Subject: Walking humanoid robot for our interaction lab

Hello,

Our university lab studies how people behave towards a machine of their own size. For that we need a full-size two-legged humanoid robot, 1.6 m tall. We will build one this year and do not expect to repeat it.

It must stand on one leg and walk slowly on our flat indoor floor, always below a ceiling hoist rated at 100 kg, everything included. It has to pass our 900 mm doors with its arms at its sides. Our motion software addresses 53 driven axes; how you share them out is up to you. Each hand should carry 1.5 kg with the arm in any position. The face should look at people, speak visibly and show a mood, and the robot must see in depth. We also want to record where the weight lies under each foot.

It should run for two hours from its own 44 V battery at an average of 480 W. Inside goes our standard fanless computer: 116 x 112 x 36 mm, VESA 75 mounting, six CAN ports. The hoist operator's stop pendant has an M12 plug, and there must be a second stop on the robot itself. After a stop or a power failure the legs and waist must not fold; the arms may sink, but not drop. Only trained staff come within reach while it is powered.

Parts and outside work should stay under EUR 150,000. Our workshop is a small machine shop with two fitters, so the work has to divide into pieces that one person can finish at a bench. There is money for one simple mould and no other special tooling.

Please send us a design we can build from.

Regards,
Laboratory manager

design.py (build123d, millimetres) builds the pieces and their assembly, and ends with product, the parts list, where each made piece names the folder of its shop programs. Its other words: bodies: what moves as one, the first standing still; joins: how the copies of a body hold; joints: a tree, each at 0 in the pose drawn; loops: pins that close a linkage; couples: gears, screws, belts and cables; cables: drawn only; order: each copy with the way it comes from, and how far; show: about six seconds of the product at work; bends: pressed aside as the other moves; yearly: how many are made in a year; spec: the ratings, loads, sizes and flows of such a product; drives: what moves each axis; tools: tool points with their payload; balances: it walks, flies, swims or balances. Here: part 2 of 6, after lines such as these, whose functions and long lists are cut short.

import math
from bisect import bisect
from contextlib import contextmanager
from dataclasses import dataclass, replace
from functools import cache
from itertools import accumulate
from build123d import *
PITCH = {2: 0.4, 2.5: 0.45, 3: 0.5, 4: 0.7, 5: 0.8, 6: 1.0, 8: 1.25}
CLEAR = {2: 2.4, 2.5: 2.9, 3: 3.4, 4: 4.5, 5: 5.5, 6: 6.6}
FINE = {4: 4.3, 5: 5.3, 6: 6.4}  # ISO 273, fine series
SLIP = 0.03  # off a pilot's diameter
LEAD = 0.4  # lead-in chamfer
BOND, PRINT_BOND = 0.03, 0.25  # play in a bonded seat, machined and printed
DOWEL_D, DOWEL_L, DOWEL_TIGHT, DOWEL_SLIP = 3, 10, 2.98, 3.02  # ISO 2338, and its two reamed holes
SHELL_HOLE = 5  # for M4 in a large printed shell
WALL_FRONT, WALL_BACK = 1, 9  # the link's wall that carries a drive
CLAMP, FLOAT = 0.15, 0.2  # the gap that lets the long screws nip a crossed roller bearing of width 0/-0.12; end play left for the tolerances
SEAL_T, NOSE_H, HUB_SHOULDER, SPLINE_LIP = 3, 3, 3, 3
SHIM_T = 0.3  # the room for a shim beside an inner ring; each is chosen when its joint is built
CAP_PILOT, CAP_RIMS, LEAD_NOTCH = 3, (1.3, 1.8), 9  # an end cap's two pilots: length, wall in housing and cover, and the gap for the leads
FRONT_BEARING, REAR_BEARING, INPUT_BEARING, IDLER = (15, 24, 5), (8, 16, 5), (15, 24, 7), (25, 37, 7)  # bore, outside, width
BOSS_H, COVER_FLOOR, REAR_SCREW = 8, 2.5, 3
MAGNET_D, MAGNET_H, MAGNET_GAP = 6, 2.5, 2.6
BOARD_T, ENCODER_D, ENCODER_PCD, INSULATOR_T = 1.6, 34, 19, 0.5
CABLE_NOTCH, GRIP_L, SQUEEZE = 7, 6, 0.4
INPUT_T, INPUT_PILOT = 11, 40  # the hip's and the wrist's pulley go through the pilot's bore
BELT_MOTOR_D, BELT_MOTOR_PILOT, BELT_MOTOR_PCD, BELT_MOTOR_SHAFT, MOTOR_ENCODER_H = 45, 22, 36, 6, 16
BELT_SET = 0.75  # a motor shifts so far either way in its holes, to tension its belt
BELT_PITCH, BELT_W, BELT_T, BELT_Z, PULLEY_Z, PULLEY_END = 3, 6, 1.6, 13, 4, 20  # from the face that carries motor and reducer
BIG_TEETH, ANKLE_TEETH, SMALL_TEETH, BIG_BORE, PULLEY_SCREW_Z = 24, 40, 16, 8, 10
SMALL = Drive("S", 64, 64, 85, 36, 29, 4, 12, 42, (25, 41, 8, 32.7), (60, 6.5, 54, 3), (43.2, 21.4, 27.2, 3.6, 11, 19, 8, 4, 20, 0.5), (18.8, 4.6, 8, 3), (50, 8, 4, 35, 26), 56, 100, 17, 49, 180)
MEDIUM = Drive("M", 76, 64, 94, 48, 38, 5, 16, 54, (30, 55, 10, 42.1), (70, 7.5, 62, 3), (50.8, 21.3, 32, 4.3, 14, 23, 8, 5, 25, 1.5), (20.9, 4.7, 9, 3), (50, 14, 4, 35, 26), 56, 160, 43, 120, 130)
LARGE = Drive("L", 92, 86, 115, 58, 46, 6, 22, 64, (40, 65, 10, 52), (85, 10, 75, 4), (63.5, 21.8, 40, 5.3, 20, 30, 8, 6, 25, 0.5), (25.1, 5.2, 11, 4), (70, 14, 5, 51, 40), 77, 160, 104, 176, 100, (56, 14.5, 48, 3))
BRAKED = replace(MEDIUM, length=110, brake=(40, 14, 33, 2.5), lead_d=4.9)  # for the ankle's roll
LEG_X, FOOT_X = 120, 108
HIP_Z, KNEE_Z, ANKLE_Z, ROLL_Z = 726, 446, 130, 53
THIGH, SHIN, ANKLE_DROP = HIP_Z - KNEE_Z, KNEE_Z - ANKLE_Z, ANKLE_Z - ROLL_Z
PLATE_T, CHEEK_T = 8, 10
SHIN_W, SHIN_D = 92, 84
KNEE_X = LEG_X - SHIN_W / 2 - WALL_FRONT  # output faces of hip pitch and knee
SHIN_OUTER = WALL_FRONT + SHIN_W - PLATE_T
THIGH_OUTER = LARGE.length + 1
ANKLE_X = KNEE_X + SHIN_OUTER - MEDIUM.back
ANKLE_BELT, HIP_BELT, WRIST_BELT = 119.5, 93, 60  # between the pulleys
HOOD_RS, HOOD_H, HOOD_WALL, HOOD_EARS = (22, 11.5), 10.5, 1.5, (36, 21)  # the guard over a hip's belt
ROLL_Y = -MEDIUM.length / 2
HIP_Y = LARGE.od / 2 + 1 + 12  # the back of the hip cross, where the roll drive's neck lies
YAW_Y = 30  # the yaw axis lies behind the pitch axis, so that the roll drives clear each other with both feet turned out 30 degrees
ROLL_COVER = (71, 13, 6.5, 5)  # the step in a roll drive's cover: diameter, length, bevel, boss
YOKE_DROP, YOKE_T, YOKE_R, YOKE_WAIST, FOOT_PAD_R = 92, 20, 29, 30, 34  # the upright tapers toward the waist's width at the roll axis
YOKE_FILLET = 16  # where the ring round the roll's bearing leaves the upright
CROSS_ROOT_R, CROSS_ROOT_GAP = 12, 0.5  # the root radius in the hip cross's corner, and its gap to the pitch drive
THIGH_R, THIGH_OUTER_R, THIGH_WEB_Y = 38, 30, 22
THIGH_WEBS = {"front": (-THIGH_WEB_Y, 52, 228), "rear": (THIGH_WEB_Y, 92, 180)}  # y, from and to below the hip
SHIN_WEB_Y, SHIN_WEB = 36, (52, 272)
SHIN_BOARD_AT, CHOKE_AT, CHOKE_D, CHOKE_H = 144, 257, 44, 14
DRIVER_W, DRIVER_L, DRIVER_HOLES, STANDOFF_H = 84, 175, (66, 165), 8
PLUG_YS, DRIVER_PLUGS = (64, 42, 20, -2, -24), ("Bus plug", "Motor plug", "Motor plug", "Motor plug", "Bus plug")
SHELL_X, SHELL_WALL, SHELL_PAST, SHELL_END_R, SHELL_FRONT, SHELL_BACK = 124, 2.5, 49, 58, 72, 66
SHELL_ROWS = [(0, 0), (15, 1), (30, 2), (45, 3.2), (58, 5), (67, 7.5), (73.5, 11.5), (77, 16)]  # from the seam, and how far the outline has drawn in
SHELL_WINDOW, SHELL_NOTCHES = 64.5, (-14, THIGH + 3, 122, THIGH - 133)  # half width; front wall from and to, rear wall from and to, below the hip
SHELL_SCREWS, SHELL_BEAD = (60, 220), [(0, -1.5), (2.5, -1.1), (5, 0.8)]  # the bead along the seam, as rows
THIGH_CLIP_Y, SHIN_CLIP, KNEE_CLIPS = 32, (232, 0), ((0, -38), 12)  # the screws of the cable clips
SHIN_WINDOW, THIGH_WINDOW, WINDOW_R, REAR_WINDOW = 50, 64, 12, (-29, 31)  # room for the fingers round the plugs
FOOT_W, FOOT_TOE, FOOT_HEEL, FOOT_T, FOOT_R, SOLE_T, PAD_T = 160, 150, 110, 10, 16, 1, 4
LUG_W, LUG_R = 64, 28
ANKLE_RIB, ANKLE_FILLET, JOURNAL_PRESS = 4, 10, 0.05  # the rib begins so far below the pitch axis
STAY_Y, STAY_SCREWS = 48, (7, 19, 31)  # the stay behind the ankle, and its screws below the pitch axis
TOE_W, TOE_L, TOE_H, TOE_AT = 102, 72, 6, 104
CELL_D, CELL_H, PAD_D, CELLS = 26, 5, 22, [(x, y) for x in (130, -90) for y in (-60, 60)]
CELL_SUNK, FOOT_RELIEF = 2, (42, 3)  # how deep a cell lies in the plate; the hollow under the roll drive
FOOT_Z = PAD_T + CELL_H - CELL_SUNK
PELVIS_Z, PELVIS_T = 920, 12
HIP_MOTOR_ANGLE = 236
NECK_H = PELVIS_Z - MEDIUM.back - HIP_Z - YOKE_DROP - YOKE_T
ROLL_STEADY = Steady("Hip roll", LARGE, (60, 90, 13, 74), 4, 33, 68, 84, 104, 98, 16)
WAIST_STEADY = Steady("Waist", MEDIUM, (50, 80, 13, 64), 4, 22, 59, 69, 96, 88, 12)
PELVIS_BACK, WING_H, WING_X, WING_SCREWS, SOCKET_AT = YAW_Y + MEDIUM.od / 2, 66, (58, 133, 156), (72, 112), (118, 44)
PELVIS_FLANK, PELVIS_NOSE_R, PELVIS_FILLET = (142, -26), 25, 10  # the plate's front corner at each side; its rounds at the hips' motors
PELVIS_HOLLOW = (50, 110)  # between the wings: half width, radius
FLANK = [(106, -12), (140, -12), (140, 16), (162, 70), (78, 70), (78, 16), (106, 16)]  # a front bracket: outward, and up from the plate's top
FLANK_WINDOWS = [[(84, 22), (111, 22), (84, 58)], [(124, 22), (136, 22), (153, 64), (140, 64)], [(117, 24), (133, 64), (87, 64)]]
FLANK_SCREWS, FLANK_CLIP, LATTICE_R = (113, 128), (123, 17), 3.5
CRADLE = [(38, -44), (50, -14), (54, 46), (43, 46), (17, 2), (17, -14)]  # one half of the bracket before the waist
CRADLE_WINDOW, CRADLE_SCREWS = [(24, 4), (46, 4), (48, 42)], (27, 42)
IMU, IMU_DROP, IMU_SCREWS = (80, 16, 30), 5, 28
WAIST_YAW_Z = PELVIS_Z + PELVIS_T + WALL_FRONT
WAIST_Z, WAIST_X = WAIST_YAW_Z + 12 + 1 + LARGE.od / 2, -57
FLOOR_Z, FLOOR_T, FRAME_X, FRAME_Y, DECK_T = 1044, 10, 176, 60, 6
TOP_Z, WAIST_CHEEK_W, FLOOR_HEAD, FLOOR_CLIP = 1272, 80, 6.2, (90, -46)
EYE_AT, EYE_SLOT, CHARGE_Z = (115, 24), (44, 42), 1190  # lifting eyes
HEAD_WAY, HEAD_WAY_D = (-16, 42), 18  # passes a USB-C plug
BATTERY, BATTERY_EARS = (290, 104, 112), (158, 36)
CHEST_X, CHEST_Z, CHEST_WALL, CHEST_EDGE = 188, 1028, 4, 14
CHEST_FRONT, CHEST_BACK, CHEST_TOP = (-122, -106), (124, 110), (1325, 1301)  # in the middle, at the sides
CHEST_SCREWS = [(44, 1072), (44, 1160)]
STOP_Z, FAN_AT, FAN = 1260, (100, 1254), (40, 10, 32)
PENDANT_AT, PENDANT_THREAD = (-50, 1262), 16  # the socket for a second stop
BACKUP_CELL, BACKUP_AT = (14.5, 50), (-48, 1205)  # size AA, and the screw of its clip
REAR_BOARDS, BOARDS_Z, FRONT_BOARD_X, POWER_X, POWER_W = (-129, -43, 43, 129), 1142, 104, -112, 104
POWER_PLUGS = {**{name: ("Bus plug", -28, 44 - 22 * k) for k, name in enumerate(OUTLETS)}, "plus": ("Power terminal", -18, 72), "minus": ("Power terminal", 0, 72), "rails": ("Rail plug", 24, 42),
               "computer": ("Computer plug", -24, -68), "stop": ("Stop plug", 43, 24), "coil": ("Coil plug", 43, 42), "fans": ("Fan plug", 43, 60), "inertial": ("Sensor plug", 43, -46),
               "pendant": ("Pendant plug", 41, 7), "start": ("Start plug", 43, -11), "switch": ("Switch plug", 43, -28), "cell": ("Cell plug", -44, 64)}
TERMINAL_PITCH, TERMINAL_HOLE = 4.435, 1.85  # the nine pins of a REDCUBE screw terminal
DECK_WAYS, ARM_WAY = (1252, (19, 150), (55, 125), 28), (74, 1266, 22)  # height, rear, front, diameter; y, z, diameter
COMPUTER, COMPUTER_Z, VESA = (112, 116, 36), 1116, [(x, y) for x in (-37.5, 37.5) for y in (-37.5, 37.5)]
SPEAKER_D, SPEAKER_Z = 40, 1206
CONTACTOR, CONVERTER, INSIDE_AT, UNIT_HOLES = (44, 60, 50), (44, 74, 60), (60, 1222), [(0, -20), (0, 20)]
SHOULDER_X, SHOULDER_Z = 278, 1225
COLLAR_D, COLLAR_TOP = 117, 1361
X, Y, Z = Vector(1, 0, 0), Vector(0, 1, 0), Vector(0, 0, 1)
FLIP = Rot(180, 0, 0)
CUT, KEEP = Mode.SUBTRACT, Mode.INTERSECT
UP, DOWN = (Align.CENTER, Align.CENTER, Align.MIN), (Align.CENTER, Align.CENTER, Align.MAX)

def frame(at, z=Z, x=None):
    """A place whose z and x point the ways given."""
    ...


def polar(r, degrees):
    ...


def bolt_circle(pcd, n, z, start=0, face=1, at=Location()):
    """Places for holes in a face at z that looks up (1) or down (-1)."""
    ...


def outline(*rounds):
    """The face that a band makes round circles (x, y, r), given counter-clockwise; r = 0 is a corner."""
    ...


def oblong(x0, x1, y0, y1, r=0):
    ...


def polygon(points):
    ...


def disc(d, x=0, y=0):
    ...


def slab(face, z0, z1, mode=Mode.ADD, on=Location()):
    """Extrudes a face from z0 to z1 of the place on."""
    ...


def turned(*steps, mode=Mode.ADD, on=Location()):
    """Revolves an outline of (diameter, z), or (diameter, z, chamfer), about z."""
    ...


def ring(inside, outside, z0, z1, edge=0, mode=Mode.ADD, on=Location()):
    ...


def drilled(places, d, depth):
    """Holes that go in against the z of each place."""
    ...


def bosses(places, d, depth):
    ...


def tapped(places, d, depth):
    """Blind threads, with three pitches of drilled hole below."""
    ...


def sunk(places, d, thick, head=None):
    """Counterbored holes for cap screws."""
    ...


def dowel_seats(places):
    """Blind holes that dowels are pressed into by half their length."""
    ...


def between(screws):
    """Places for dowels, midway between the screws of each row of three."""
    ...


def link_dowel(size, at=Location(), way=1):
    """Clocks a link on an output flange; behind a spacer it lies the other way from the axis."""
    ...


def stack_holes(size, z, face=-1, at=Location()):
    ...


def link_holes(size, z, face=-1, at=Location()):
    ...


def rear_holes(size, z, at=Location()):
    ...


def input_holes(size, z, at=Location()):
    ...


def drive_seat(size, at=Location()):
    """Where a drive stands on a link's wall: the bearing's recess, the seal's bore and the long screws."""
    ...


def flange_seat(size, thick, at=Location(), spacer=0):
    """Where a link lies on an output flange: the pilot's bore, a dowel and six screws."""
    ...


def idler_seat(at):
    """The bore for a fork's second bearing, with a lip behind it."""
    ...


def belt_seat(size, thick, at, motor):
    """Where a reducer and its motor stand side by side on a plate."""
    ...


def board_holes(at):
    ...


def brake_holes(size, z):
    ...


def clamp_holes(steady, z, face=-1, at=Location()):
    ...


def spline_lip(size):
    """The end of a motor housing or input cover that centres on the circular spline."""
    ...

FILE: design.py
def shaft_nose(size):
    """The end of a shaft that carries the wave generator, tapped for the screw that draws it onto the shoulder."""
    tip, d = size.seat - size.wave[1] + FLOAT, size.end_screw
    end, core = tip + 2 * d, d - PITCH[d]
    return (0, end + 3 * PITCH[d]), (core, end + 3 * PITCH[d]), (core, end), (d, end), (d, tip), (size.wave[2] - 0.02, tip, LEAD), (size.wave[2] - 0.02, size.top - 0.3)


def shaft_flat(d, z0, z1):
    slab(oblong(d / 2 - 0.5, d, -d, d), z0, z1, CUT)


def make_rotor_shaft(size):
    seat, low, high, journal = size.motor[4] - SLIP, size.stack_z - 2, size.stack_z + size.motor[1] + 2, size.cap_z - 1 - REAR_BEARING[2] - FLOAT
    with BuildPart() as shaft:
        turned(*shaft_nose(size), (FRONT_BEARING[0], size.top - 0.3, LEAD), (FRONT_BEARING[0], size.wall), (17.5, size.wall), (17.5, low - 1.5), (size.motor[4] + 2, low - 1.5), (size.motor[4] + 2, low), (seat, low), (seat, high, LEAD),
               (10.4, high), (10.4, journal), (REAR_BEARING[0], journal), (REAR_BEARING[0], size.shaft_end, 0.3), (MAGNET_D + 0.05, size.shaft_end), (MAGNET_D + 0.05, size.shaft_end - MAGNET_H), (0, size.shaft_end - MAGNET_H))
        shaft_flat(size.wave[2], size.seat - size.wave[1], size.seat + 1)
        if size.brake:
            shaft_flat(REAR_BEARING[0], size.cap_z + 0.5, size.shaft_end)
    return shaft.part


def lead_notch(size):
    return slot((size.lead_r, 0), (size.rear_d, 0), LEAD_NOTCH)


def make_end_cap(size):
    """Closes the motor and carries its rear bearing. One pilot reaches into the housing round the windings, the other into the cover."""
    t, spigot, pilot = size.cap_z - size.end, size.motor[0] + 0.05 - SLIP, size.cover_d - SLIP
    nest, top, front, rear = t - 1 - REAR_BEARING[2], t - 1 + CAP_PILOT, size.motor[0] - 2 * CAP_RIMS[0], size.cover_d - 2 * CAP_RIMS[1]
    boss = [(22, nest), (22, -1)] if nest < -1 else []
    with BuildPart() as cap:
        turned((REAR_BEARING[1] + BOND, nest, LEAD), *boss, (front, -1), (front, -CAP_PILOT), (spigot, -CAP_PILOT, LEAD), (spigot, 0), (size.rear_d, 0), (size.rear_d, t - 1),
               (pilot, t - 1), (pilot, top, LEAD), (rear, top), (rear, t), (13.5, t), (13.5, t - 1), (REAR_BEARING[1] + BOND, t - 1))
        slab(lead_notch(size), -CAP_PILOT, 0, CUT)
        slab(lead_notch(size), t - 1, top, CUT)
        drilled(rear_holes(size, t - 1), CLEAR[REAR_SCREW], t - 1)
        drilled([Pos(size.lead_r, 0, t)], size.lead_d, t)  # phase and Hall leads
        if size.brake:
            drilled(brake_holes(size, t), size.brake[3], t + 1)
    return cap.part


def encoder_holes(z):
    return bolt_circle(ENCODER_PCD, 2, z, 90, -1)


def make_drive_cover(size):
    """Holds the encoder board; its boss is a pilot, or the journal of a fork's second bearing."""
    rim = size.cap_z - 1 - size.length
    with BuildPart() as cover:
        turned((0, -COVER_FLOOR), (size.cover_d, -COVER_FLOOR), (size.cover_d, rim, LEAD), (size.rear_d, rim, LEAD), (size.rear_d, 0, LEAD), (IDLER[0] - BOND, 0), (IDLER[0] - BOND, BOSS_H, LEAD), (0, BOSS_H))
        sunk(rear_holes(size, 0), REAR_SCREW, -rim)
        if size is BRAKED:  # the cup is too deep for a small tap, which comes through the boss
            drilled(encoder_holes(-COVER_FLOOR), 2, COVER_FLOOR + BOSS_H)
        else:
            tapped(encoder_holes(-COVER_FLOOR), 2, 4.5)
        drilled([Pos(0, 0, BOSS_H)], MAGNET_D + 0.05, MAGNET_H)
        slab(oblong(size.cover_d / 2 - 2, size.rear_d, -CABLE_NOTCH / 2, CABLE_NOTCH / 2), rim, rim + CABLE_NOTCH, CUT)
    return cover.part


def make_roll_cover():
    """A large drive's cover, stepped and bevelled where the two hips come nearest."""
    size, (d, step_l, bevel, boss) = LARGE, ROLL_COVER
    rim = size.cap_z - 1 - size.length
    with BuildPart() as cover:
        turned((0, -COVER_FLOOR), (size.cover_d, -COVER_FLOOR, bevel - 1), (size.cover_d, rim, LEAD), (size.rear_d, rim, LEAD), (size.rear_d, -step_l, LEAD), (d, -step_l), (d, 0, bevel), (IDLER[0], 0), (IDLER[0], boss, LEAD), (0, boss))
        drilled(rear_holes(size, -step_l), CLEAR[REAR_SCREW], -rim - step_l)
        tapped(encoder_holes(-COVER_FLOOR), 2, 4.5)
        slab(oblong(size.cover_d / 2 - 2, size.rear_d, -CABLE_NOTCH / 2, CABLE_NOTCH / 2), rim, rim + CABLE_NOTCH, CUT)
    return cover.part


def make_encoder_board():
    with BuildPart() as board:
        Cylinder(ENCODER_D / 2, BOARD_T, align=UP)
        drilled(encoder_holes(0), 2.2, BOARD_T)
    return board.part


def make_encoder_insulator():
    """Keeps the board's tracks and vias off the metal behind it."""
    with BuildPart() as sheet:
        Cylinder(ENCODER_D / 2, INSULATOR_T, align=UP)
        drilled(encoder_holes(0), CLEAR[2], INSULATOR_T)
    return sheet.part


def make_input_cover(size):
    with BuildPart() as cover:
        turned(*spline_lip(size), (size.od, size.back, LEAD), (INPUT_PILOT - SLIP, size.back), (INPUT_PILOT - SLIP, size.back + 3, LEAD), (INPUT_BEARING[1] - 3, size.back + 3), (INPUT_BEARING[1] - 3, size.back),
               (INPUT_BEARING[1] + BOND, size.back), (INPUT_BEARING[1] + BOND, size.top + 1, LEAD))
        drilled(stack_holes(size, size.top), size.spline[3], INPUT_T)
        drilled(input_holes(size, size.back), 4, INPUT_T)
    return cover.part


def make_input_shaft(size):
    collar, end = size.back - INPUT_BEARING[2], size.back + PULLEY_END
    with BuildPart() as shaft:
        turned(*shaft_nose(size), (17.5, size.top - 0.3, LEAD), (17.5, collar), (INPUT_BEARING[0] - BOND, collar), (INPUT_BEARING[0] - BOND, size.back + PULLEY_Z, LEAD), (BIG_BORE - 0.02, size.back + PULLEY_Z), (BIG_BORE - 0.02, end, LEAD), (0, end))
        shaft_flat(size.wave[2], size.seat - size.wave[1], size.seat + 1)
        shaft_flat(BIG_BORE, size.back + PULLEY_Z, end)
    return shaft.part


def make_board(width, terminals=()):
    """A driver board, with three brushless drives, or the wider power board, with the holes for its screw terminals' pins."""
    with BuildPart() as board:
        slab(oblong(-width / 2, width / 2, -DRIVER_L / 2, DRIVER_L / 2, 2), 0, BOARD_T)
        drilled(board_holes(Pos(0, 0, BOARD_T)), 3.2, BOARD_T)
        for x, y in terminals:
            drilled([Pos(x, y, BOARD_T) * pin for pin in GridLocations(TERMINAL_PITCH, TERMINAL_PITCH, 3, 3).local_locations], TERMINAL_HOLE, BOARD_T)
    return board.part


def make_power_board():
    return make_board(POWER_W, [POWER_PLUGS[pole][1:] for pole in ("plus", "minus")])


# ================================================================ brackets, cut from angle bar; z is the axis of the upright, x points to the foot


def foot_place(reach, along, aside=0):
    """The outer face of a bracket's foot, where the next drive lies."""
    return frame((reach, aside, along), X, Z if along > 0 else -Z)


def angle(r, z0, z1, thick, reach, along, foot_r, width, aside=0):
    """An upright of radius r from z0 to z1, and a foot that ends round the next axis; both are width wide at the corner."""
    y0, y1, place = aside - width / 2, aside + width / 2, foot_place(reach, along, aside)
    slab(outline((0, 0, r), (reach - thick, y0, 0), (reach, y0, 0), (reach, y1, 0), (reach - thick, y1, 0)), z0, z1)
    near, far = sorted((-abs(along - z0), -abs(along - z1)))
    slab(outline((0, 0, foot_r), (far, width / 2, 0), (near, width / 2, 0), (near, -width / 2, 0), (far, -width / 2, 0)), -thick, 0, on=place)
    return place


YOKE = (YOKE_DROP + YOKE_T, YAW_Y - HIP_Y - ROLL_STEADY.neck)
HIP_CROSS = (HIP_Y, LEG_X - KNEE_X)
WAIST_FOOT = (WAIST_Z - WAIST_YAW_Z, -WAIST_X)


def blended(face, d, r):
    """A face with a disc of d added about the origin, and filleted where the two meet."""
    whole = (face + disc(d)).face()
    return whole.fillet_2d(r, [v for v in whole.vertices() if abs(math.hypot(v.X, v.Y) - d / 2) < 0.001 and face.distance_to(v) < 0.001 and v.distance_to(face.outer_wire()) < 0.001])


def make_hip_yoke():
    """Hangs on the yaw drive's neck. Behind the hip it holds the roll's second bearing against a lip, and the roll drive by its sleeve."""
    steady, waist = ROLL_STEADY, YOKE_WAIST / 2
    with BuildPart() as yoke:
        foot = angle(waist, -YOKE_T, 0, YOKE_T, *YOKE, YOKE_R, 2 * YOKE_R)
        slab(blended(outline((0, 0, waist), (YOKE_DROP, -YOKE_R, 0), (YOKE_DROP, YOKE_R, 0)), steady.od, YOKE_FILLET), -YOKE_T, 0)
        drilled([Location()], steady.cross[1], -steady.front)
        drilled([Location()], steady.shoulder - 4, YOKE_T)
        tapped(clamp_holes(steady, 0, 1), 3, 8.5)
        flange_seat(MEDIUM, YOKE_T, foot, NECK_H)
    return yoke.part


def spacer(size, thick, *outside, holes=CLEAR):
    """A turned block between an output flange and a bracket, with the flange's pilot and dowel on its far side."""
    turned((size.pilot, 0, LEAD), *outside, (size.pilot - SLIP, -thick), (size.pilot - SLIP, -thick - NOSE_H, LEAD), (0, -thick - NOSE_H), (0, -NOSE_H - 1), (size.pilot, -NOSE_H - 1))
    drilled(link_holes(size, 0, 1), holes[size.link_screw], thick)
    drilled([link_dowel(size)], DOWEL_SLIP, DOWEL_L / 2 + 1.5)
    dowel_seats([link_dowel(size, Pos(0, 0, -thick) * FLIP, -1)])


def make_neck(steady):
    """The journal of a second bearing, on which the link lands. The shim at its collar is chosen so that the two bearings don't strain each other along the axis."""
    journal, collar = steady.cross[0], SHIM_T - steady.gap
    with BuildPart() as neck:
        spacer(steady.size, steady.neck, (steady.land_d, 0, LEAD), (steady.land_d, collar), (journal, collar), (journal, -steady.neck, LEAD), holes=FINE)
    return neck.part


def make_spacer_ring(steady):
    """Lets the link clamp a second bearing's inner ring. It is faced to 0.03 over its measured room."""
    with BuildPart() as part:
        ring(steady.cross[0] + 0.1, steady.land_d, -steady.neck, steady.front, LEAD)
    return part.part


def make_hip_cross():
    """The angle bar's root is cut away only round the pitch drive, and stays as a gusset above and below it."""
    r, top = LARGE.od / 2, WALL_BACK + CROSS_ROOT_R
    corner = r + 1
    with BuildPart() as cross:
        slab(outline((0, 0, r), (corner, -FOOT_PAD_R, 0), (corner, FOOT_PAD_R, 0)), WALL_FRONT, top)
        slab(oblong(-LARGE.od, corner, WALL_BACK, LARGE.od, CROSS_ROOT_R), -corner, corner, CUT, Plane.XZ.location)
        drilled([Pos(0, 0, top)], LARGE.od + 2 * CROSS_ROOT_GAP, CROSS_ROOT_R)
        foot = angle(r, WALL_FRONT, WALL_BACK, HIP_Y - corner, *HIP_CROSS, FOOT_PAD_R, 2 * FOOT_PAD_R)
        drive_seat(LARGE)
        flange_seat(LARGE, HIP_Y - corner, foot, ROLL_STEADY.neck)
    return cross.part


# ================================================================ thigh and shin; z is the hip's or knee's axis, x points down the leg


def web_screws(y, x0, x1, z, face, n=3):
    return [frame((x0 + 14 + k * (x1 - x0 - 28) / (n - 1), y, z), Z * face, X) for k in range(n)]


def thigh_web_screws(z, face):
    return [p for y, x0, x1 in THIGH_WEBS.values() for p in web_screws(y, x0, x1, z, face)]


def shell_screws(z, face):
    return [frame((x, 0, z), Z * face, X) for x in SHELL_SCREWS]


def make_thigh_inner_plate():
    with BuildPart() as plate:
        slab(outline((0, 0, THIGH_R), (THIGH, 0, THIGH_R)), -CHEEK_T, 0)
        for x in (0, THIGH):
            flange_seat(LARGE, CHEEK_T, Pos(x, 0, 0))
        sunk(thigh_web_screws(-CHEEK_T, -1), 4, CHEEK_T)
        drilled(between(thigh_web_screws(-CHEEK_T, -1)), DOWEL_SLIP, CHEEK_T)
        drilled(shell_screws(-CHEEK_T, -1), 4, CHEEK_T)
    return plate.part


def make_thigh_outer_plate():
    with BuildPart() as plate:
        slab(outline((0, 0, THIGH_OUTER_R), (THIGH, 0, THIGH_OUTER_R)), 0, PLATE_T)
        for x in (0, THIGH):
            idler_seat(Pos(x, 0, 0) * FLIP)
        sunk(thigh_web_screws(PLATE_T, 1), 4, PLATE_T)
        drilled(between(thigh_web_screws(PLATE_T, 1)), DOWEL_SLIP, PLATE_T)
        drilled(shell_screws(PLATE_T, 1), 4, PLATE_T)
    return plate.part


def web_edge(length, width, face):
    return [Rot(-90, 0, 0) * p for p in web_screws(0, -length / 2, length / 2, face * width / 2, face)]


def web(length, width):
    """A cross plate about its middle, x along the leg, tapped and dowelled in both side edges."""
    slab(oblong(-length / 2, length / 2, -width / 2, width / 2), -PLATE_T / 2, PLATE_T / 2)
    for face in (-1, 1):
        tapped(web_edge(length, width, face), 4, 8)
        dowel_seats(between(web_edge(length, width, face)))


def web_board(x):
    return frame((x, 0, PLATE_T / 2), Z, Y)


def board_seat(at, width):
    """Threads for a driver board's standoffs, and a window in which a finger reaches the latch of each plug on its back."""
    drilled(board_holes(at), 3, PLATE_T)
    slab(oblong(-width / 2, width / 2, PLUG_YS[-1] - 17, PLUG_YS[0] + 17, WINDOW_R), -PLATE_T, 0, CUT, at)


def thigh_clip(s):
    """On the rear web's upper edge, with the bundle outside the screw, where the hip's roll drive can't pinch it."""
    _, x0, x1 = THIGH_WEBS["rear"]
    return frame(((x0 - x1) / 2, s * THIGH_CLIP_Y, 0), -X, -Y * s)


def knee_clip_above(s):
    """On the rear web's back, on the inner side of either leg."""
    (x, y), _ = KNEE_CLIPS
    return frame((x, s * y, PLATE_T / 2), Z, Y * s)


def make_thigh_web(which):
    _, x0, x1 = THIGH_WEBS[which]
    with BuildPart() as plate:
        web(x1 - x0, THIGH_OUTER)
        if which == "front":
            board_seat(web_board(0), THIGH_WINDOW)
        else:
            slab(oblong(*REAR_WINDOW, -THIGH_WINDOW / 2, THIGH_WINDOW / 2, WINDOW_R), -PLATE_T, PLATE_T, CUT)
            drilled([knee_clip_above(s) for s in (1, -1)], 4, PLATE_T)
            tapped([thigh_clip(s) for s in (1, -1)], 4, 9)
    return plate.part


def shin_web_screws(z, face):
    return [p for y in (-SHIN_WEB_Y, SHIN_WEB_Y) for p in web_screws(y, *SHIN_WEB, z, face)]


def shin_outline(knee_r, ankle_r):
    side = SHIN_D / 2
    return outline((0, 0, knee_r), (SHIN_WEB[1], -side + 4, 4), (SHIN, 0, ankle_r), (SHIN_WEB[1], side - 4, 4))


def make_shin_inner_plate():
    with BuildPart() as plate:
        slab(shin_outline(LARGE.od / 2, 34), WALL_FRONT, WALL_BACK)
        drive_seat(LARGE)
        idler_seat(Pos(SHIN, 0, WALL_BACK))
        sunk(shin_web_screws(WALL_FRONT, -1), 4, PLATE_T)
        drilled(between(shin_web_screws(WALL_FRONT, -1)), DOWEL_SLIP, PLATE_T)
        slab(outline((140, 0, 14), (SHIN - ANKLE_BELT, 0, BELT_MOTOR_D / 2 + 2)), WALL_FRONT, WALL_BACK, CUT)  # for the cables and the motor's end
        drilled([Pos(*SHIN_CLIP, WALL_BACK)], 4, PLATE_T)
    return plate.part


ANKLE_MOTOR = Pos(SHIN - ANKLE_BELT, 0, 0)


def make_shin_outer_plate():
    with BuildPart() as plate:
        slab(shin_outline(LARGE.rear_d / 2 + 5, MEDIUM.od / 2), 0, PLATE_T)
        drilled([Pos(0, 0, PLATE_T)], LARGE.rear_d + 0.1, PLATE_T)
        belt_seat(MEDIUM, PLATE_T, Pos(SHIN, 0, 0), ANKLE_MOTOR)
        sunk(shin_web_screws(PLATE_T, 1), 4, PLATE_T)
        drilled(between(shin_web_screws(PLATE_T, 1)), DOWEL_SLIP, PLATE_T)
        slab(outline((30, 0, 10), (80, 0, 10)), 0, PLATE_T, CUT)  # the knee's cable
    return plate.part


SHIN_WEB_MID = sum(SHIN_WEB) / 2


def knee_clip_below(s):
    """On the rear web's upper edge, so that the clip is what comes nearest to the thigh when the knee shuts."""
    return frame((SHIN_WEB[0] - SHIN_WEB_MID, s * KNEE_CLIPS[1], 0), -X, -Y * s)


def make_shin_web():
    with BuildPart() as plate:
        web(SHIN_WEB[1] - SHIN_WEB[0], SHIN_OUTER - WALL_BACK)
        board_seat(web_board(SHIN_BOARD_AT - SHIN_WEB_MID), SHIN_WINDOW)
        drilled([knee_clip_below(s) for s in (1, -1)], 4, 12)
        drilled([web_board(CHOKE_AT - SHIN_WEB_MID)], 4, PLATE_T)
    return plate.part


def make_choke():
    with BuildPart() as choke:
        ring(14, CHOKE_D, 0, CHOKE_H)
        fillet(choke.edges().filter_by(GeomType.CIRCLE), 5)
        ring(CLEAR[4], 24, 0, 6)  # potted centre
    return choke.part


def shell_outline(x, inset):
    """The thigh shell's outline seen from the side: two round ends, a full front and a flatter back."""
    r, top, low = SHELL_END_R - inset, SHELL_END_R - SHELL_PAST, THIGH + SHELL_PAST - SHELL_END_R
    joins = []
    for way, deep in ((-1, SHELL_FRONT), (1, SHELL_BACK)):
        lean = 2 * math.atan((deep - SHELL_END_R) / ((low - top) / 2))
        joins.append([Vector(top - r * math.sin(lean), way * r * math.cos(lean), x), Vector(THIGH / 2, way * (deep - inset), x), Vector(low + r * math.sin(lean), way * r * math.cos(lean), x)])
    front, back = joins
    arc = Edge.make_three_point_arc
    return Face(Wire([arc(*front), arc(front[2], (low + r, 0, x), back[2]), arc(*back[::-1]), arc(back[0], (top - r, 0, x), front[0])]))


def make_thigh_shell(way):
    """The outer (1) or inner (-1) half, from the seam down the middle of the thigh."""
    half, plate = SHELL_ROWS[-1][0], (KNEE_X + THIGH_OUTER + PLATE_T - SHELL_X if way > 0 else SHELL_X - KNEE_X + CHEEK_T)
    top, low, back_top, back_low = SHELL_NOTCHES
    with BuildPart() as shell:
        for rows in (SHELL_ROWS, SHELL_BEAD):
            loft([shell_outline(way * z, inset) for z, inset in rows])
        loft([shell_outline(way * (z * (half - SHELL_WALL + 1) / half - 1), inset + SHELL_WALL) for z, inset in SHELL_ROWS], mode=CUT)
        slab(polygon([(top, -100), (top, -20), (back_top, 20), (back_top, 100), (-100, 100), (-100, -100)]), -SHELL_WINDOW, SHELL_WINDOW, CUT)
        slab(polygon([(low, -100), (THIGH + 100, -100), (THIGH + 100, 100), (back_low, 100), (back_low, 20), (low, -20)]), -SHELL_WINDOW, SHELL_WINDOW, CUT)
        bosses(shell_screws(way * (half - 1), way), 14, half - 1 - plate)
        drilled(shell_screws(way * half, way), SHELL_HOLE, half)
        if half - plate > 5:
            drilled(shell_screws(way * half, way), 9, half - plate - 4)
    return shell.part


# ================================================================ ankle and foot

ANKLE_ROLL = frame((ANKLE_DROP, ROLL_Y, FOOT_X - ANKLE_X), Y, X)  # the roll drive, seen from the pitch drive


def stay_screws(y):
    return [frame((x, y, -CHEEK_T / 2), Y) for x in STAY_SCREWS]


def make_ankle_bracket():
    """A cheek on the pitch drive and a ring at the front of the roll drive, joined by a rib that wraps the pitch drive's barrel. The cheek runs back over the roll drive to the stay."""
    front, ring_r, aside = ROLL_Y + WALL_FRONT, MEDIUM.od / 2, FOOT_X - ANKLE_X
    back, low = front + PLATE_T, LUG_R + ANKLE_FILLET
    rib = polygon([(ANKLE_RIB, front), (ANKLE_DROP + ring_r, front), (ANKLE_DROP + ring_r, back), (low, back), (low, back + ANKLE_FILLET), (ANKLE_RIB, back + ANKLE_FILLET)])
    rib -= [disc(2 * ANKLE_FILLET, low, back + ANKLE_FILLET), disc(MEDIUM.od + 2)]
    with BuildPart() as bracket:
        slab(outline((0, 0, ring_r), (ANKLE_RIB - ANKLE_DROP, aside + CHEEK_T, 0), (ANKLE_RIB - ANKLE_DROP, -aside - CHEEK_T, 0)), WALL_FRONT, WALL_BACK + ANKLE_FILLET, on=ANKLE_ROLL)
        slab(rib.faces()[0], -MEDIUM.od, MEDIUM.od, KEEP)
        slab(outline((0, 0, LUG_R), (ANKLE_RIB, front, 0), (LUG_R, front, 0)), -CHEEK_T, 0)
        slab(outline((0, 0, LUG_R), (LUG_R, -LUG_R, 0), (low, STAY_Y, 0), (0, STAY_Y, 0)), -CHEEK_T, 0)
        tapped(stay_screws(STAY_Y), 5, 11)
        flange_seat(MEDIUM, CHEEK_T)
        drive_seat(MEDIUM, ANKLE_ROLL)
    return bracket.part


def make_ankle_stay():
    """Holds the roll drive's back, so that the heel's load goes straight up into the bracket's cheek."""
    aside = FOOT_X - ANKLE_X + CHEEK_T / 2
    with BuildPart() as stay:
        slab(outline((0, 0, MEDIUM.od / 2), (4 - ANKLE_DROP, aside + 3, 4), (4 - ANKLE_DROP, aside - 3, 4)), -CHEEK_T / 2, CHEEK_T / 2)
        drilled([Pos(0, 0, CHEEK_T / 2)], MEDIUM.rear_d + SLIP, CHEEK_T)
        drilled([Pos(x - ANKLE_DROP, aside, CHEEK_T / 2) for x in STAY_SCREWS], CLEAR[5], CHEEK_T)
    return stay.part


def make_ankle_journal():
    """Pressed into the bracket; runs in the shin's inner plate."""
    seat = KNEE_X + WALL_BACK - ANKLE_X
    with BuildPart() as journal:
        turned((0, -NOSE_H - 1), (MEDIUM.pilot + JOURNAL_PRESS, -NOSE_H - 1, LEAD), (MEDIUM.pilot + JOURNAL_PRESS, -CHEEK_T), (IDLER[0] + 3, -CHEEK_T), (IDLER[0] + 3, seat), (IDLER[0] - BOND, seat), (IDLER[0] - BOND, seat - IDLER[2], LEAD), (0, seat - IDLER[2]))
    return journal.part


LUG_H = ROLL_Z - FOOT_Z - FOOT_T


def edge_screws(reach, z, width, n=3):
    """Along the square end of a cheek."""
    return [frame((reach, (width / 2 - 9) * (2 * k / (n - 1) - 1), z), X) for k in range(n)]


def cheek(r, reach, width, z0, z1, screw):
    """A plate that is round at the axis and stands on its square end."""
    slab(outline((0, 0, r), (reach, -width / 2, 0), (reach, width / 2, 0)), z0, z1)
    tapped(edge_screws(reach, (z0 + z1) / 2, width), screw, 10)
    dowel_seats(between(edge_screws(reach, (z0 + z1) / 2, width)))


def make_toe_lug():
    with BuildPart() as lug:
        cheek(LUG_R + 1, LUG_H, LUG_W, -CHEEK_T, 0, 5)
        flange_seat(MEDIUM, CHEEK_T)
    return lug.part


def make_heel_lug():
    with BuildPart() as lug:
        cheek(LUG_R - 2, LUG_H, LUG_W, 0, PLATE_T, 5)
        idler_seat(FLIP)
    return lug.part


def foot_screws():
    """The foot's x points to the toe, and its underside is z = 0."""
    return [frame((x, (LUG_W / 2 - 9) * k, 0), -Z) for x in (-ROLL_Y + CHEEK_T / 2, -ROLL_Y - BRAKED.length - 1 - PLATE_T / 2) for k in (-1, 0, 1)]


def toe_screws(z):
    return [Pos(TOE_AT, y * (TOE_W / 2 - 8), z) for y in (-1, 1)]


def foot_outline():
    return oblong(-FOOT_HEEL, FOOT_TOE, -FOOT_W / 2, FOOT_W / 2, FOOT_R)


def make_foot_plate():
    with BuildPart() as plate:
        slab(foot_outline(), 0, FOOT_T)
        drilled([frame((x, y, 0), -Z) for x, y in CELLS], CELL_D + 0.1, CELL_SUNK)
        slab(oblong(-ROLL_Y - BRAKED.length, -ROLL_Y, -FOOT_RELIEF[0] / 2, FOOT_RELIEF[0] / 2, 8.5), FOOT_T - FOOT_RELIEF[1], FOOT_T, CUT)
        (toe, _), (heel, side) = CELLS[0], CELLS[-1]
        for y in (-side, side):  # grooves for the load cells' leads
            slab(outline((heel, y, 3.5), (toe, y, 3.5)), 0, 3, CUT)
        slab(outline((TOE_AT - 20, -side, 3.5), (TOE_AT - 20, side, 3.5)), 0, 3, CUT)
        drilled([Pos(TOE_AT - 20, 0, FOOT_T)], 12, FOOT_T)
        sunk(foot_screws(), 5, FOOT_T)
        drilled(between(foot_screws()), DOWEL_SLIP, FOOT_T)
        drilled(toe_screws(FOOT_T), 3, FOOT_T)
    return plate.part


def make_sole():
    """Covers the leads and screws, 6 above the floor: on a mat, grit or a tile's edge too the robot stands on the pads, so all its weight goes through the load cells."""
    with BuildPart() as sole:
        slab(foot_outline(), 0, SOLE_T)
        drilled([Pos(x, y, SOLE_T) for x, y in CELLS], CELL_D + 1, SOLE_T)
    return sole.part


def make_sole_pad():
    with BuildPart() as pad:
        Cylinder(PAD_D / 2, PAD_T, align=UP)
    return pad.part


def make_load_cell():
    with BuildPart() as cell:
        turned((0, 0), (PAD_D, 0), (PAD_D, 0.6), (CELL_D, 0.6), (CELL_D, CELL_H), (0, CELL_H))
    return cell.part


def make_cell_amplifier():
    with BuildPart() as amplifier:
        Box(30, 44, 3.5, align=UP)
    return amplifier.part


def make_toe_cover():
    x0, x1, y = TOE_AT - TOE_L / 2, TOE_AT + TOE_L / 2, TOE_W / 2
    with BuildPart() as cover:
        slab(oblong(x0, x1, -y, y, 3), 0, TOE_H)
        slab(oblong(x0 + 2, x1 - 2, -y + 14, y - 14, 2), 0, TOE_H - 1.8, CUT)
        slab(oblong(x0, x0 + 3, 30, 35), 0, TOE_H - 1.8, CUT)
        slab(oblong(x0, x0 + 3, -35, -30), 0, TOE_H - 1.8, CUT)
        sunk(toe_screws(TOE_H), 3, TOE_H)
    return cover.part


# ================================================================ pelvis

WAIST_SEAT = frame((0, 0, WAIST_YAW_Z - WAIST_STEADY.neck - PELVIS_Z), -Z, X)


def waist_screws():
    return clamp_holes(WAIST_STEADY, WALL_FRONT - WAIST_STEADY.neck, at=WAIST_SEAT)


def hip_motor(side):
    x, y = polar(HIP_BELT, HIP_MOTOR_ANGLE)
    return Pos(side * (LEG_X + x), YAW_Y + y, 0)


def belt_guard(side):
    """On the pelvis plate, with x from the reducer to the motor."""
    return Pos(side * LEG_X, YAW_Y, PELVIS_T) * Rot(0, 0, 90 + side * (HIP_MOTOR_ANGLE - 90))


def belt_guard_screws(z):
    return [Pos(HOOD_EARS[0], s * HOOD_EARS[1], z) for s in (1, -1)]


def wing_screws(side, y=PELVIS_BACK):
    return [frame((side * x, y, PELVIS_T / 2), Y) for x in WING_SCREWS]


def front_screws(xs, y):
    return [frame((x, y, PELVIS_T / 2), -Y) for x in xs]


PELVIS_FRONT = hip_motor(1).position.Y - PELVIS_NOSE_R
CRADLE_XS = [side * x for side in (1, -1) for x in CRADLE_SCREWS]

def imu_screws():
    """From the cradle's back."""
    return [frame((side * IMU_SCREWS, -PELVIS_T - IMU_DROP - IMU[2] / 2, 0), -Z) for side in (1, -1)]


def eased(points, outer, inner=8.5):
    """A counter-clockwise polygon with its corners rounded, the hollow ones to suit the cutter."""
    face, corners = polygon(points), [Vector(*p) for p in points]
    for a, b, c in zip(corners[-1:] + corners, corners, corners[1:] + corners):
        face = face.fillet_2d(outer if (b - a).cross(c - b).Z > 0 else inner, [face.vertices().sort_by_distance(b)[0]])
    return face


def make_pelvis_plate():
    (x, y, _), (flank_x, flank_y), (hollow, hollow_r) = hip_motor(1).position, PELVIS_FLANK, PELVIS_HOLLOW
    hips = outline((LEG_X, YAW_Y, MEDIUM.od / 2), (-LEG_X, YAW_Y, MEDIUM.od / 2), (8 - flank_x, flank_y + 8, 8), (flank_x - 8, flank_y + 8, 8))
    plan = (hips + oblong(-x - PELVIS_NOSE_R, x + PELVIS_NOSE_R, PELVIS_FRONT, YAW_Y, PELVIS_NOSE_R) - disc(2 * hollow_r, 0, PELVIS_BACK + math.sqrt(hollow_r ** 2 - hollow ** 2))).face()
    with BuildPart() as plate:
        slab(plan.fillet_2d(PELVIS_FILLET, [plan.vertices().sort_by_distance((side * (x + PELVIS_NOSE_R), flank_y))[0] for side in (1, -1)]), 0, PELVIS_T)
        drilled([WAIST_SEAT], WAIST_STEADY.cross[1], -WAIST_STEADY.front)
        drilled([WAIST_SEAT], WAIST_STEADY.shoulder, WAIST_STEADY.neck)
        sunk(waist_screws(), 3, PELVIS_T)
        for side in (1, -1):
            belt_seat(MEDIUM, PELVIS_T, Pos(side * LEG_X, YAW_Y, 0), hip_motor(side))
            tapped(wing_screws(side) + front_screws([side * x for x in FLANK_SCREWS], flank_y), 4, 9)
            tapped([belt_guard(side) * p for p in belt_guard_screws(0)], 3, 7)
        tapped(front_screws(CRADLE_XS, PELVIS_FRONT), 4, 9)
    return plate.part


def make_belt_guard():
    """Keeps fingers and the waist's cable loops out of a hip's belt"""
    face = lambda t: outline((0, 0, HOOD_RS[0] - t), (HIP_BELT + BELT_SET, 0, HOOD_RS[1] - t))
    with BuildPart() as guard:
        slab(face(0), 0, HOOD_H)
        fillet(guard.faces().sort_by(Axis.Z)[-1].edges(), 1)
        slab(slot(*((HOOD_EARS[0], s * HOOD_EARS[1]) for s in (1, -1)), 8), 0, 3)
        slab(face(HOOD_WALL), 0, HOOD_H - HOOD_WALL, CUT)
        drilled(belt_guard_screws(3), CLEAR[3], 3)
    return guard.part


def make_pelvis_wing():
    """Stands at the back of the pelvis and carries the plug of a leg's trunk cable; x is outward, y up."""
    inner, foot, top = WING_X
    with BuildPart() as wing:
        slab(outline((inner, -PELVIS_T, 0), (foot, -PELVIS_T, 0), (top - 6, WING_H - 6, 6), (inner + 12, WING_H - 6, 6)), -PLATE_T / 2, PLATE_T / 2)
        drilled([Pos(*SOCKET_AT, PLATE_T / 2)], 20.2, PLATE_T)
        drilled([Pos(x, -PELVIS_T / 2, PLATE_T / 2) for x in WING_SCREWS], CLEAR[4], PLATE_T)
    return wing.part


def make_flank_bracket():
    """Stands before a hip's belt, and holds the loop of the leg's trunk cable clear of the arm; x is outward, y up."""
    with BuildPart() as bracket:
        slab(eased(FLANK, 3), -PLATE_T / 2, PLATE_T / 2)
        for window in FLANK_WINDOWS:
            slab(eased(window, LATTICE_R), -PLATE_T, PLATE_T, CUT)
        drilled([Pos(x, -PELVIS_T / 2, PLATE_T / 2) for x in FLANK_SCREWS], CLEAR[4], PLATE_T)
        drilled([Pos(*FLANK_CLIP, PLATE_T / 2)], 4, PLATE_T)
    return bracket.part


def make_waist_cradle():
    """Carries the inertial unit on the pelvis plate's front edge; its horns keep the cables out of the waist."""
    with BuildPart() as cradle:
        slab(eased(CRADLE + [(-x, y) for x, y in CRADLE[::-1]], 3), 0, PLATE_T)
        for side in (1, -1):
            slab(eased([(side * x, y) for x, y in CRADLE_WINDOW[::side]], LATTICE_R), 0, PLATE_T, CUT)
        drilled([Pos(x, -PELVIS_T / 2, PLATE_T) for x in CRADLE_XS] + imu_screws(), CLEAR[4], PLATE_T)
    return cradle.part


def make_trunk_socket():
    with BuildPart() as socket:
        turned((0, -22), (15, -22, 1), (15, -13), (20, -13), (20, 0), (26, 0), (26, 3), (21, 3), (21, 12, 1), (16, 12), (16, 20, 1), (0, 20))
    return socket.part


def make_charge_socket():
    with BuildPart() as socket:
        turned((0, -18), (15, -18, 1), (15, -13), (20, -13), (20, 0), (26, 0), (26, 3), (21, 3), (21, 6, 1), (0, 6))
    return socket.part


def make_pendant_socket():
    """With the plug of the hoist man's stop pendant, or one that bridges it."""
    with BuildPart() as socket:
        turned((0, -14), (12, -14, 1), (12, -11), (PENDANT_THREAD, -11), (PENDANT_THREAD, 0), (20, 0), (20, 3), (15, 3), (15, 16, 1), (0, 16))
    return socket.part


def make_backup_cell():
    d, length = BACKUP_CELL
    with BuildPart() as cell:
        ring(0, d, -length / 2, length / 2, 0.5)
    return cell.part


def imu_threads():
    return [frame((side * IMU_SCREWS, IMU[1] / 2, -IMU[2] / 2), Y) for side in (1, -1)]


def make_inertial_unit():
    with BuildPart() as unit:
        slab(oblong(-IMU[0] / 2, IMU[0] / 2, -IMU[1] / 2, IMU[1] / 2, 2), -IMU[2], 0)
        drilled(imu_threads(), 4, 9)
    return unit.part


def make_waist_bracket():
    with BuildPart() as bracket:
        foot = angle(LARGE.od / 2, WALL_FRONT, WALL_BACK, WAIST_FOOT[0] - LARGE.od / 2 - 1, *WAIST_FOOT, FOOT_PAD_R, WAIST_CHEEK_W)
        drive_seat(LARGE)
        flange_seat(MEDIUM, WAIST_FOOT[0] - LARGE.od / 2 - 1, foot, WAIST_STEADY.neck)
    return bracket.part


# ================================================================ torso frame

WAIST_REACH = FLOOR_Z - WAIST_Z
CHEEK_XS = (WAIST_X - CHEEK_T / 2, WAIST_X + THIGH_OUTER + PLATE_T / 2)
FRAME_YS, DECK_XS = (-44, 0, 44), (-150, 0, 150)


def make_waist_drive_cheek():
    with BuildPart() as plate:
        cheek(THIGH_R, WAIST_REACH, WAIST_CHEEK_W, -CHEEK_T, 0, 5)
        flange_seat(LARGE, CHEEK_T)
    return plate.part


def make_waist_idler_cheek():
    with BuildPart() as plate:
        cheek(THIGH_OUTER_R, WAIST_REACH, WAIST_CHEEK_W, 0, PLATE_T, 5)
        idler_seat(FLIP)
    return plate.part


def floor_screws():
    return [Pos(x, (WAIST_CHEEK_W / 2 - 9) * k, FLOOR_T) for x in CHEEK_XS for k in (-1, 0, 1)]


def battery_screws(z):
    return [Pos(x * BATTERY_EARS[0], y * BATTERY_EARS[1], z) for x in (-1, 1) for y in (-1, 1)]


def end_screws(thick):
    return [frame((s * FRAME_X, y, thick / 2), X * s) for s in (1, -1) for y in FRAME_YS]


def cross_plate(thick, screw):
    """Floor or roof of the torso, tapped all round for side plates and decks."""
    slab(oblong(-FRAME_X, FRAME_X, -FRAME_Y, FRAME_Y), 0, thick)
    tapped(end_screws(thick), screw, 11)
    tapped([frame((x, s * FRAME_Y, thick / 2), Y * s) for s in (1, -1) for x in DECK_XS], 4, 9)


def floor_clip(s):
    return frame((s * FLOOR_CLIP[0], FLOOR_CLIP[1], 0), -Z, -X * s)


def make_torso_floor():
    with BuildPart() as plate:
        cross_plate(FLOOR_T, 5)
        dowel_seats(between(end_screws(FLOOR_T)))
        sunk(floor_screws(), 5, FLOOR_T, FLOOR_HEAD)
        drilled(between(floor_screws()), DOWEL_SLIP, FLOOR_T)
        drilled(battery_screws(FLOOR_T), 5, FLOOR_T)
        drilled([floor_clip(s) for s in (1, -1)], 4, FLOOR_T)
    return plate.part


NECK_SEAT = frame((0, 0, WALL_BACK), -Z, X)


def collar_screws(z):
    return bolt_circle(COLLAR_D - 15, 4, z, 45)


def eye_holes(z):
    return [Pos(s * EYE_AT[0], EYE_AT[1], z) for s in (1, -1)]


def make_torso_roof():
    with BuildPart() as plate:
        cross_plate(PLATE_T, 4)
        drive_seat(SMALL, NECK_SEAT)
        drilled(collar_screws(PLATE_T), 3, PLATE_T)
        drilled([Pos(*HEAD_WAY, PLATE_T)], HEAD_WAY_D, PLATE_T)
        drilled(eye_holes(PLATE_T), 8, PLATE_T)
    return plate.part


def side_screws(z):
    return [frame((SHOULDER_Z - z, y, WALL_FRONT), -Z, X) for y in FRAME_YS]


def make_torso_side():
    """z is the shoulder's axis and x points down."""
    with BuildPart() as plate:
        slab(oblong(SHOULDER_Z - TOP_Z - PLATE_T - 3, SHOULDER_Z - FLOOR_Z + 3, -FRAME_Y, FRAME_Y, 5), WALL_FRONT, WALL_BACK)
        drive_seat(MEDIUM)
        sunk(side_screws(FLOOR_Z + FLOOR_T / 2), 5, PLATE_T)
        drilled(between(side_screws(FLOOR_Z + FLOOR_T / 2)), DOWEL_SLIP, PLATE_T)
        sunk(side_screws(TOP_Z + PLATE_T / 2), 4, PLATE_T)
        drilled([Pos(SHOULDER_Z - z, s * y, WALL_BACK) for y, z in CHEST_SCREWS for s in (1, -1)], 4, PLATE_T)
    return plate.part


def deck_place(x, z, face=1):
    """On a deck's outer (1) or inner (-1) face; the deck's y is the height above the torso's floor."""
    return frame((x, z - FLOOR_Z, DECK_T * (face > 0)), Z * face, X)


def deck_screws():
    return [deck_place(x, z) for x in DECK_XS for z in (FLOOR_Z + FLOOR_T / 2, TOP_Z + PLATE_T / 2)]


def pair(at, x, y):
    return [at * Pos(s * x, s * y, 0) for s in (1, -1)]


def four(at, x, y):
    return pair(at, x, y) + pair(at, x, -y)


def deck_ways(xs):
    """For cables and air."""
    return [deck_place(s * x, DECK_WAYS[0]) for s in (1, -1) for x in xs]


def deck(boards):
    slab(oblong(6 - FRAME_X, FRAME_X - 6, -3, TOP_Z + PLATE_T + 3 - FLOOR_Z, 6), 0, DECK_T)
    drilled(deck_screws(), CLEAR[4], DECK_T)
    for x in boards:
        drilled(board_holes(deck_place(x, BOARDS_Z)), 3, DECK_T)


def make_rear_deck():
    with BuildPart() as plate:
        deck(REAR_BOARDS)
        for s in (1, -1):
            fan = deck_place(s * FAN_AT[0], FAN_AT[1])
            drilled([fan], FAN[0] - 4, DECK_T)
            drilled(pair(fan, FAN[2] / 2, FAN[2] / 2), 3, DECK_T)
            drilled(pair(deck_place(s * INSIDE_AT[0], INSIDE_AT[1]), 0, 20), CLEAR[4], DECK_T)
        drilled(deck_ways(DECK_WAYS[1]), DECK_WAYS[3], DECK_T)
    return plate.part


def make_front_deck():
    with BuildPart() as plate:
        deck((POWER_X, FRONT_BOARD_X))
        drilled(four(deck_place(0, COMPUTER_Z), 37.5, 37.5), CLEAR[4], DECK_T)  # VESA 75
        drilled([deck_place(0, SPEAKER_Z)], SPEAKER_D - 3, DECK_T)
        drilled([deck_place(*BACKUP_AT)], 4, DECK_T)
        drilled(deck_ways(DECK_WAYS[2]), DECK_WAYS[3], DECK_T)
    return plate.part


def make_battery():
    with BuildPart() as battery:
        slab(oblong(-BATTERY[0] / 2, BATTERY[0] / 2, -BATTERY[1] / 2, BATTERY[1] / 2, 6), 0, BATTERY[2])
        slab(oblong(-BATTERY_EARS[0] - 10, BATTERY_EARS[0] + 10, -BATTERY_EARS[1] - 10, BATTERY_EARS[1] + 10, 5), 0, 4)
        drilled(battery_screws(4), CLEAR[5], 4)
        slab(oblong(-84, -16, -40, -28, 2), BATTERY[2], BATTERY[2] + 10)  # keyed sockets
    return battery.part


def make_unit(size, holes):
    """A cased unit that is screwed on by its base."""
    with BuildPart() as unit:
        slab(oblong(-size[0] / 2, size[0] / 2, -size[1] / 2, size[1] / 2, 4), 0, size[2])
        drilled([frame((x, y, 0), -Z) for x, y in holes], 4, 8)
    return unit.part


def make_fan():
    with BuildPart() as fan:
        slab(oblong(-FAN[0] / 2, FAN[0] / 2, -FAN[0] / 2, FAN[0] / 2, 4), 0, FAN[1])
        ring(18, FAN[0] - 2, 0, FAN[1], mode=CUT)
        with Locations((0, 0, FAN[1] / 2)), PolarLocations(14, 5), Locations(Rot(35, 0, 0)):
            Box(11, 11, 0.8)
        drilled(four(Pos(0, 0, FAN[1]), FAN[2] / 2, FAN[2] / 2), CLEAR[3], FAN[1])
    return fan.part


def make_speaker():
    with BuildPart() as speaker:
        turned((0, -3), (18, -3), (18, 0), (SPEAKER_D - 4, 0), (SPEAKER_D, 0), (SPEAKER_D, 2.5), (SPEAKER_D - 4, 2.5), (12, 1), (0, 1.5))
    return speaker.part


def make_stop_button():
    with BuildPart() as button:
        turned((0, -14), (22, -14), (22, 0), (29.5, 0), (29.5, 11), (20, 11), (20, 20), (40, 20), (40, 33, 3), (22, 39), (0, 39))
    return button.part


def make_stop_contacts():
    """Fixing ring and two contact blocks."""
    with BuildPart() as contacts:
        turned((22, -CHEST_WALL - 1), (29, -CHEST_WALL - 1), (29, -16), (0, -16), (0, -14), (22, -14))
        slab(oblong(-15, 15, -10, 10, 1), -45, -16)
    return contacts.part


def make_start_button():
    with BuildPart() as button:
        turned((0, -16), (30, -16), (30, 0), (46, 0), (46, 4, 2), (26, 4, 1), (24, 2), (0, 3))
    return button.part


# ================================================================ chest


def bow(middle, side):
    """Centre and radius of the arc that is at middle in the middle and at side at the chest's sides."""
    r = (CHEST_X ** 2 + (middle - side) ** 2) / (2 * abs(middle - side))
    return middle - math.copysign(r, middle - side), r


def chest_body(inset):
    (front, front_r), (back, back_r), (top, top_r) = bow(*CHEST_FRONT), bow(*CHEST_BACK), bow(*CHEST_TOP)
    with BuildPart() as chest:
        slab(oblong(inset - CHEST_X, CHEST_X - inset, -200, 200), CHEST_Z - inset, CHEST_TOP[0] + 10)
        for y, r in ((front, front_r), (back, back_r)):
            with Locations((0, y, CHEST_Z)):
                Cylinder(r - inset, 800, mode=KEEP)
        with Locations((0, 0, top)):
            Cylinder(top_r - inset, 800, rotation=(90, 0, 0), mode=KEEP)
        fillet([e for e in chest.edges() if e.bounding_box().max.Z > CHEST_Z + 1], CHEST_EDGE - inset)
    return chest.part


def from_front(face, mode=Mode.ADD, back=0):
    """Extrudes an outline of (x, height) through the front."""
    slab(face, back, 200, mode, frame((0, 0, 0), -Y, X))


def slot(a, b, w):
    return outline((*a, w / 2), (*b, w / 2))


STOP_AT, CHARGE_AT, PENDANT = (frame((x, CHEST_BACK[0] + 0.5, z), Y, X) for x, z in ((0, STOP_Z), (0, CHARGE_Z), PENDANT_AT))
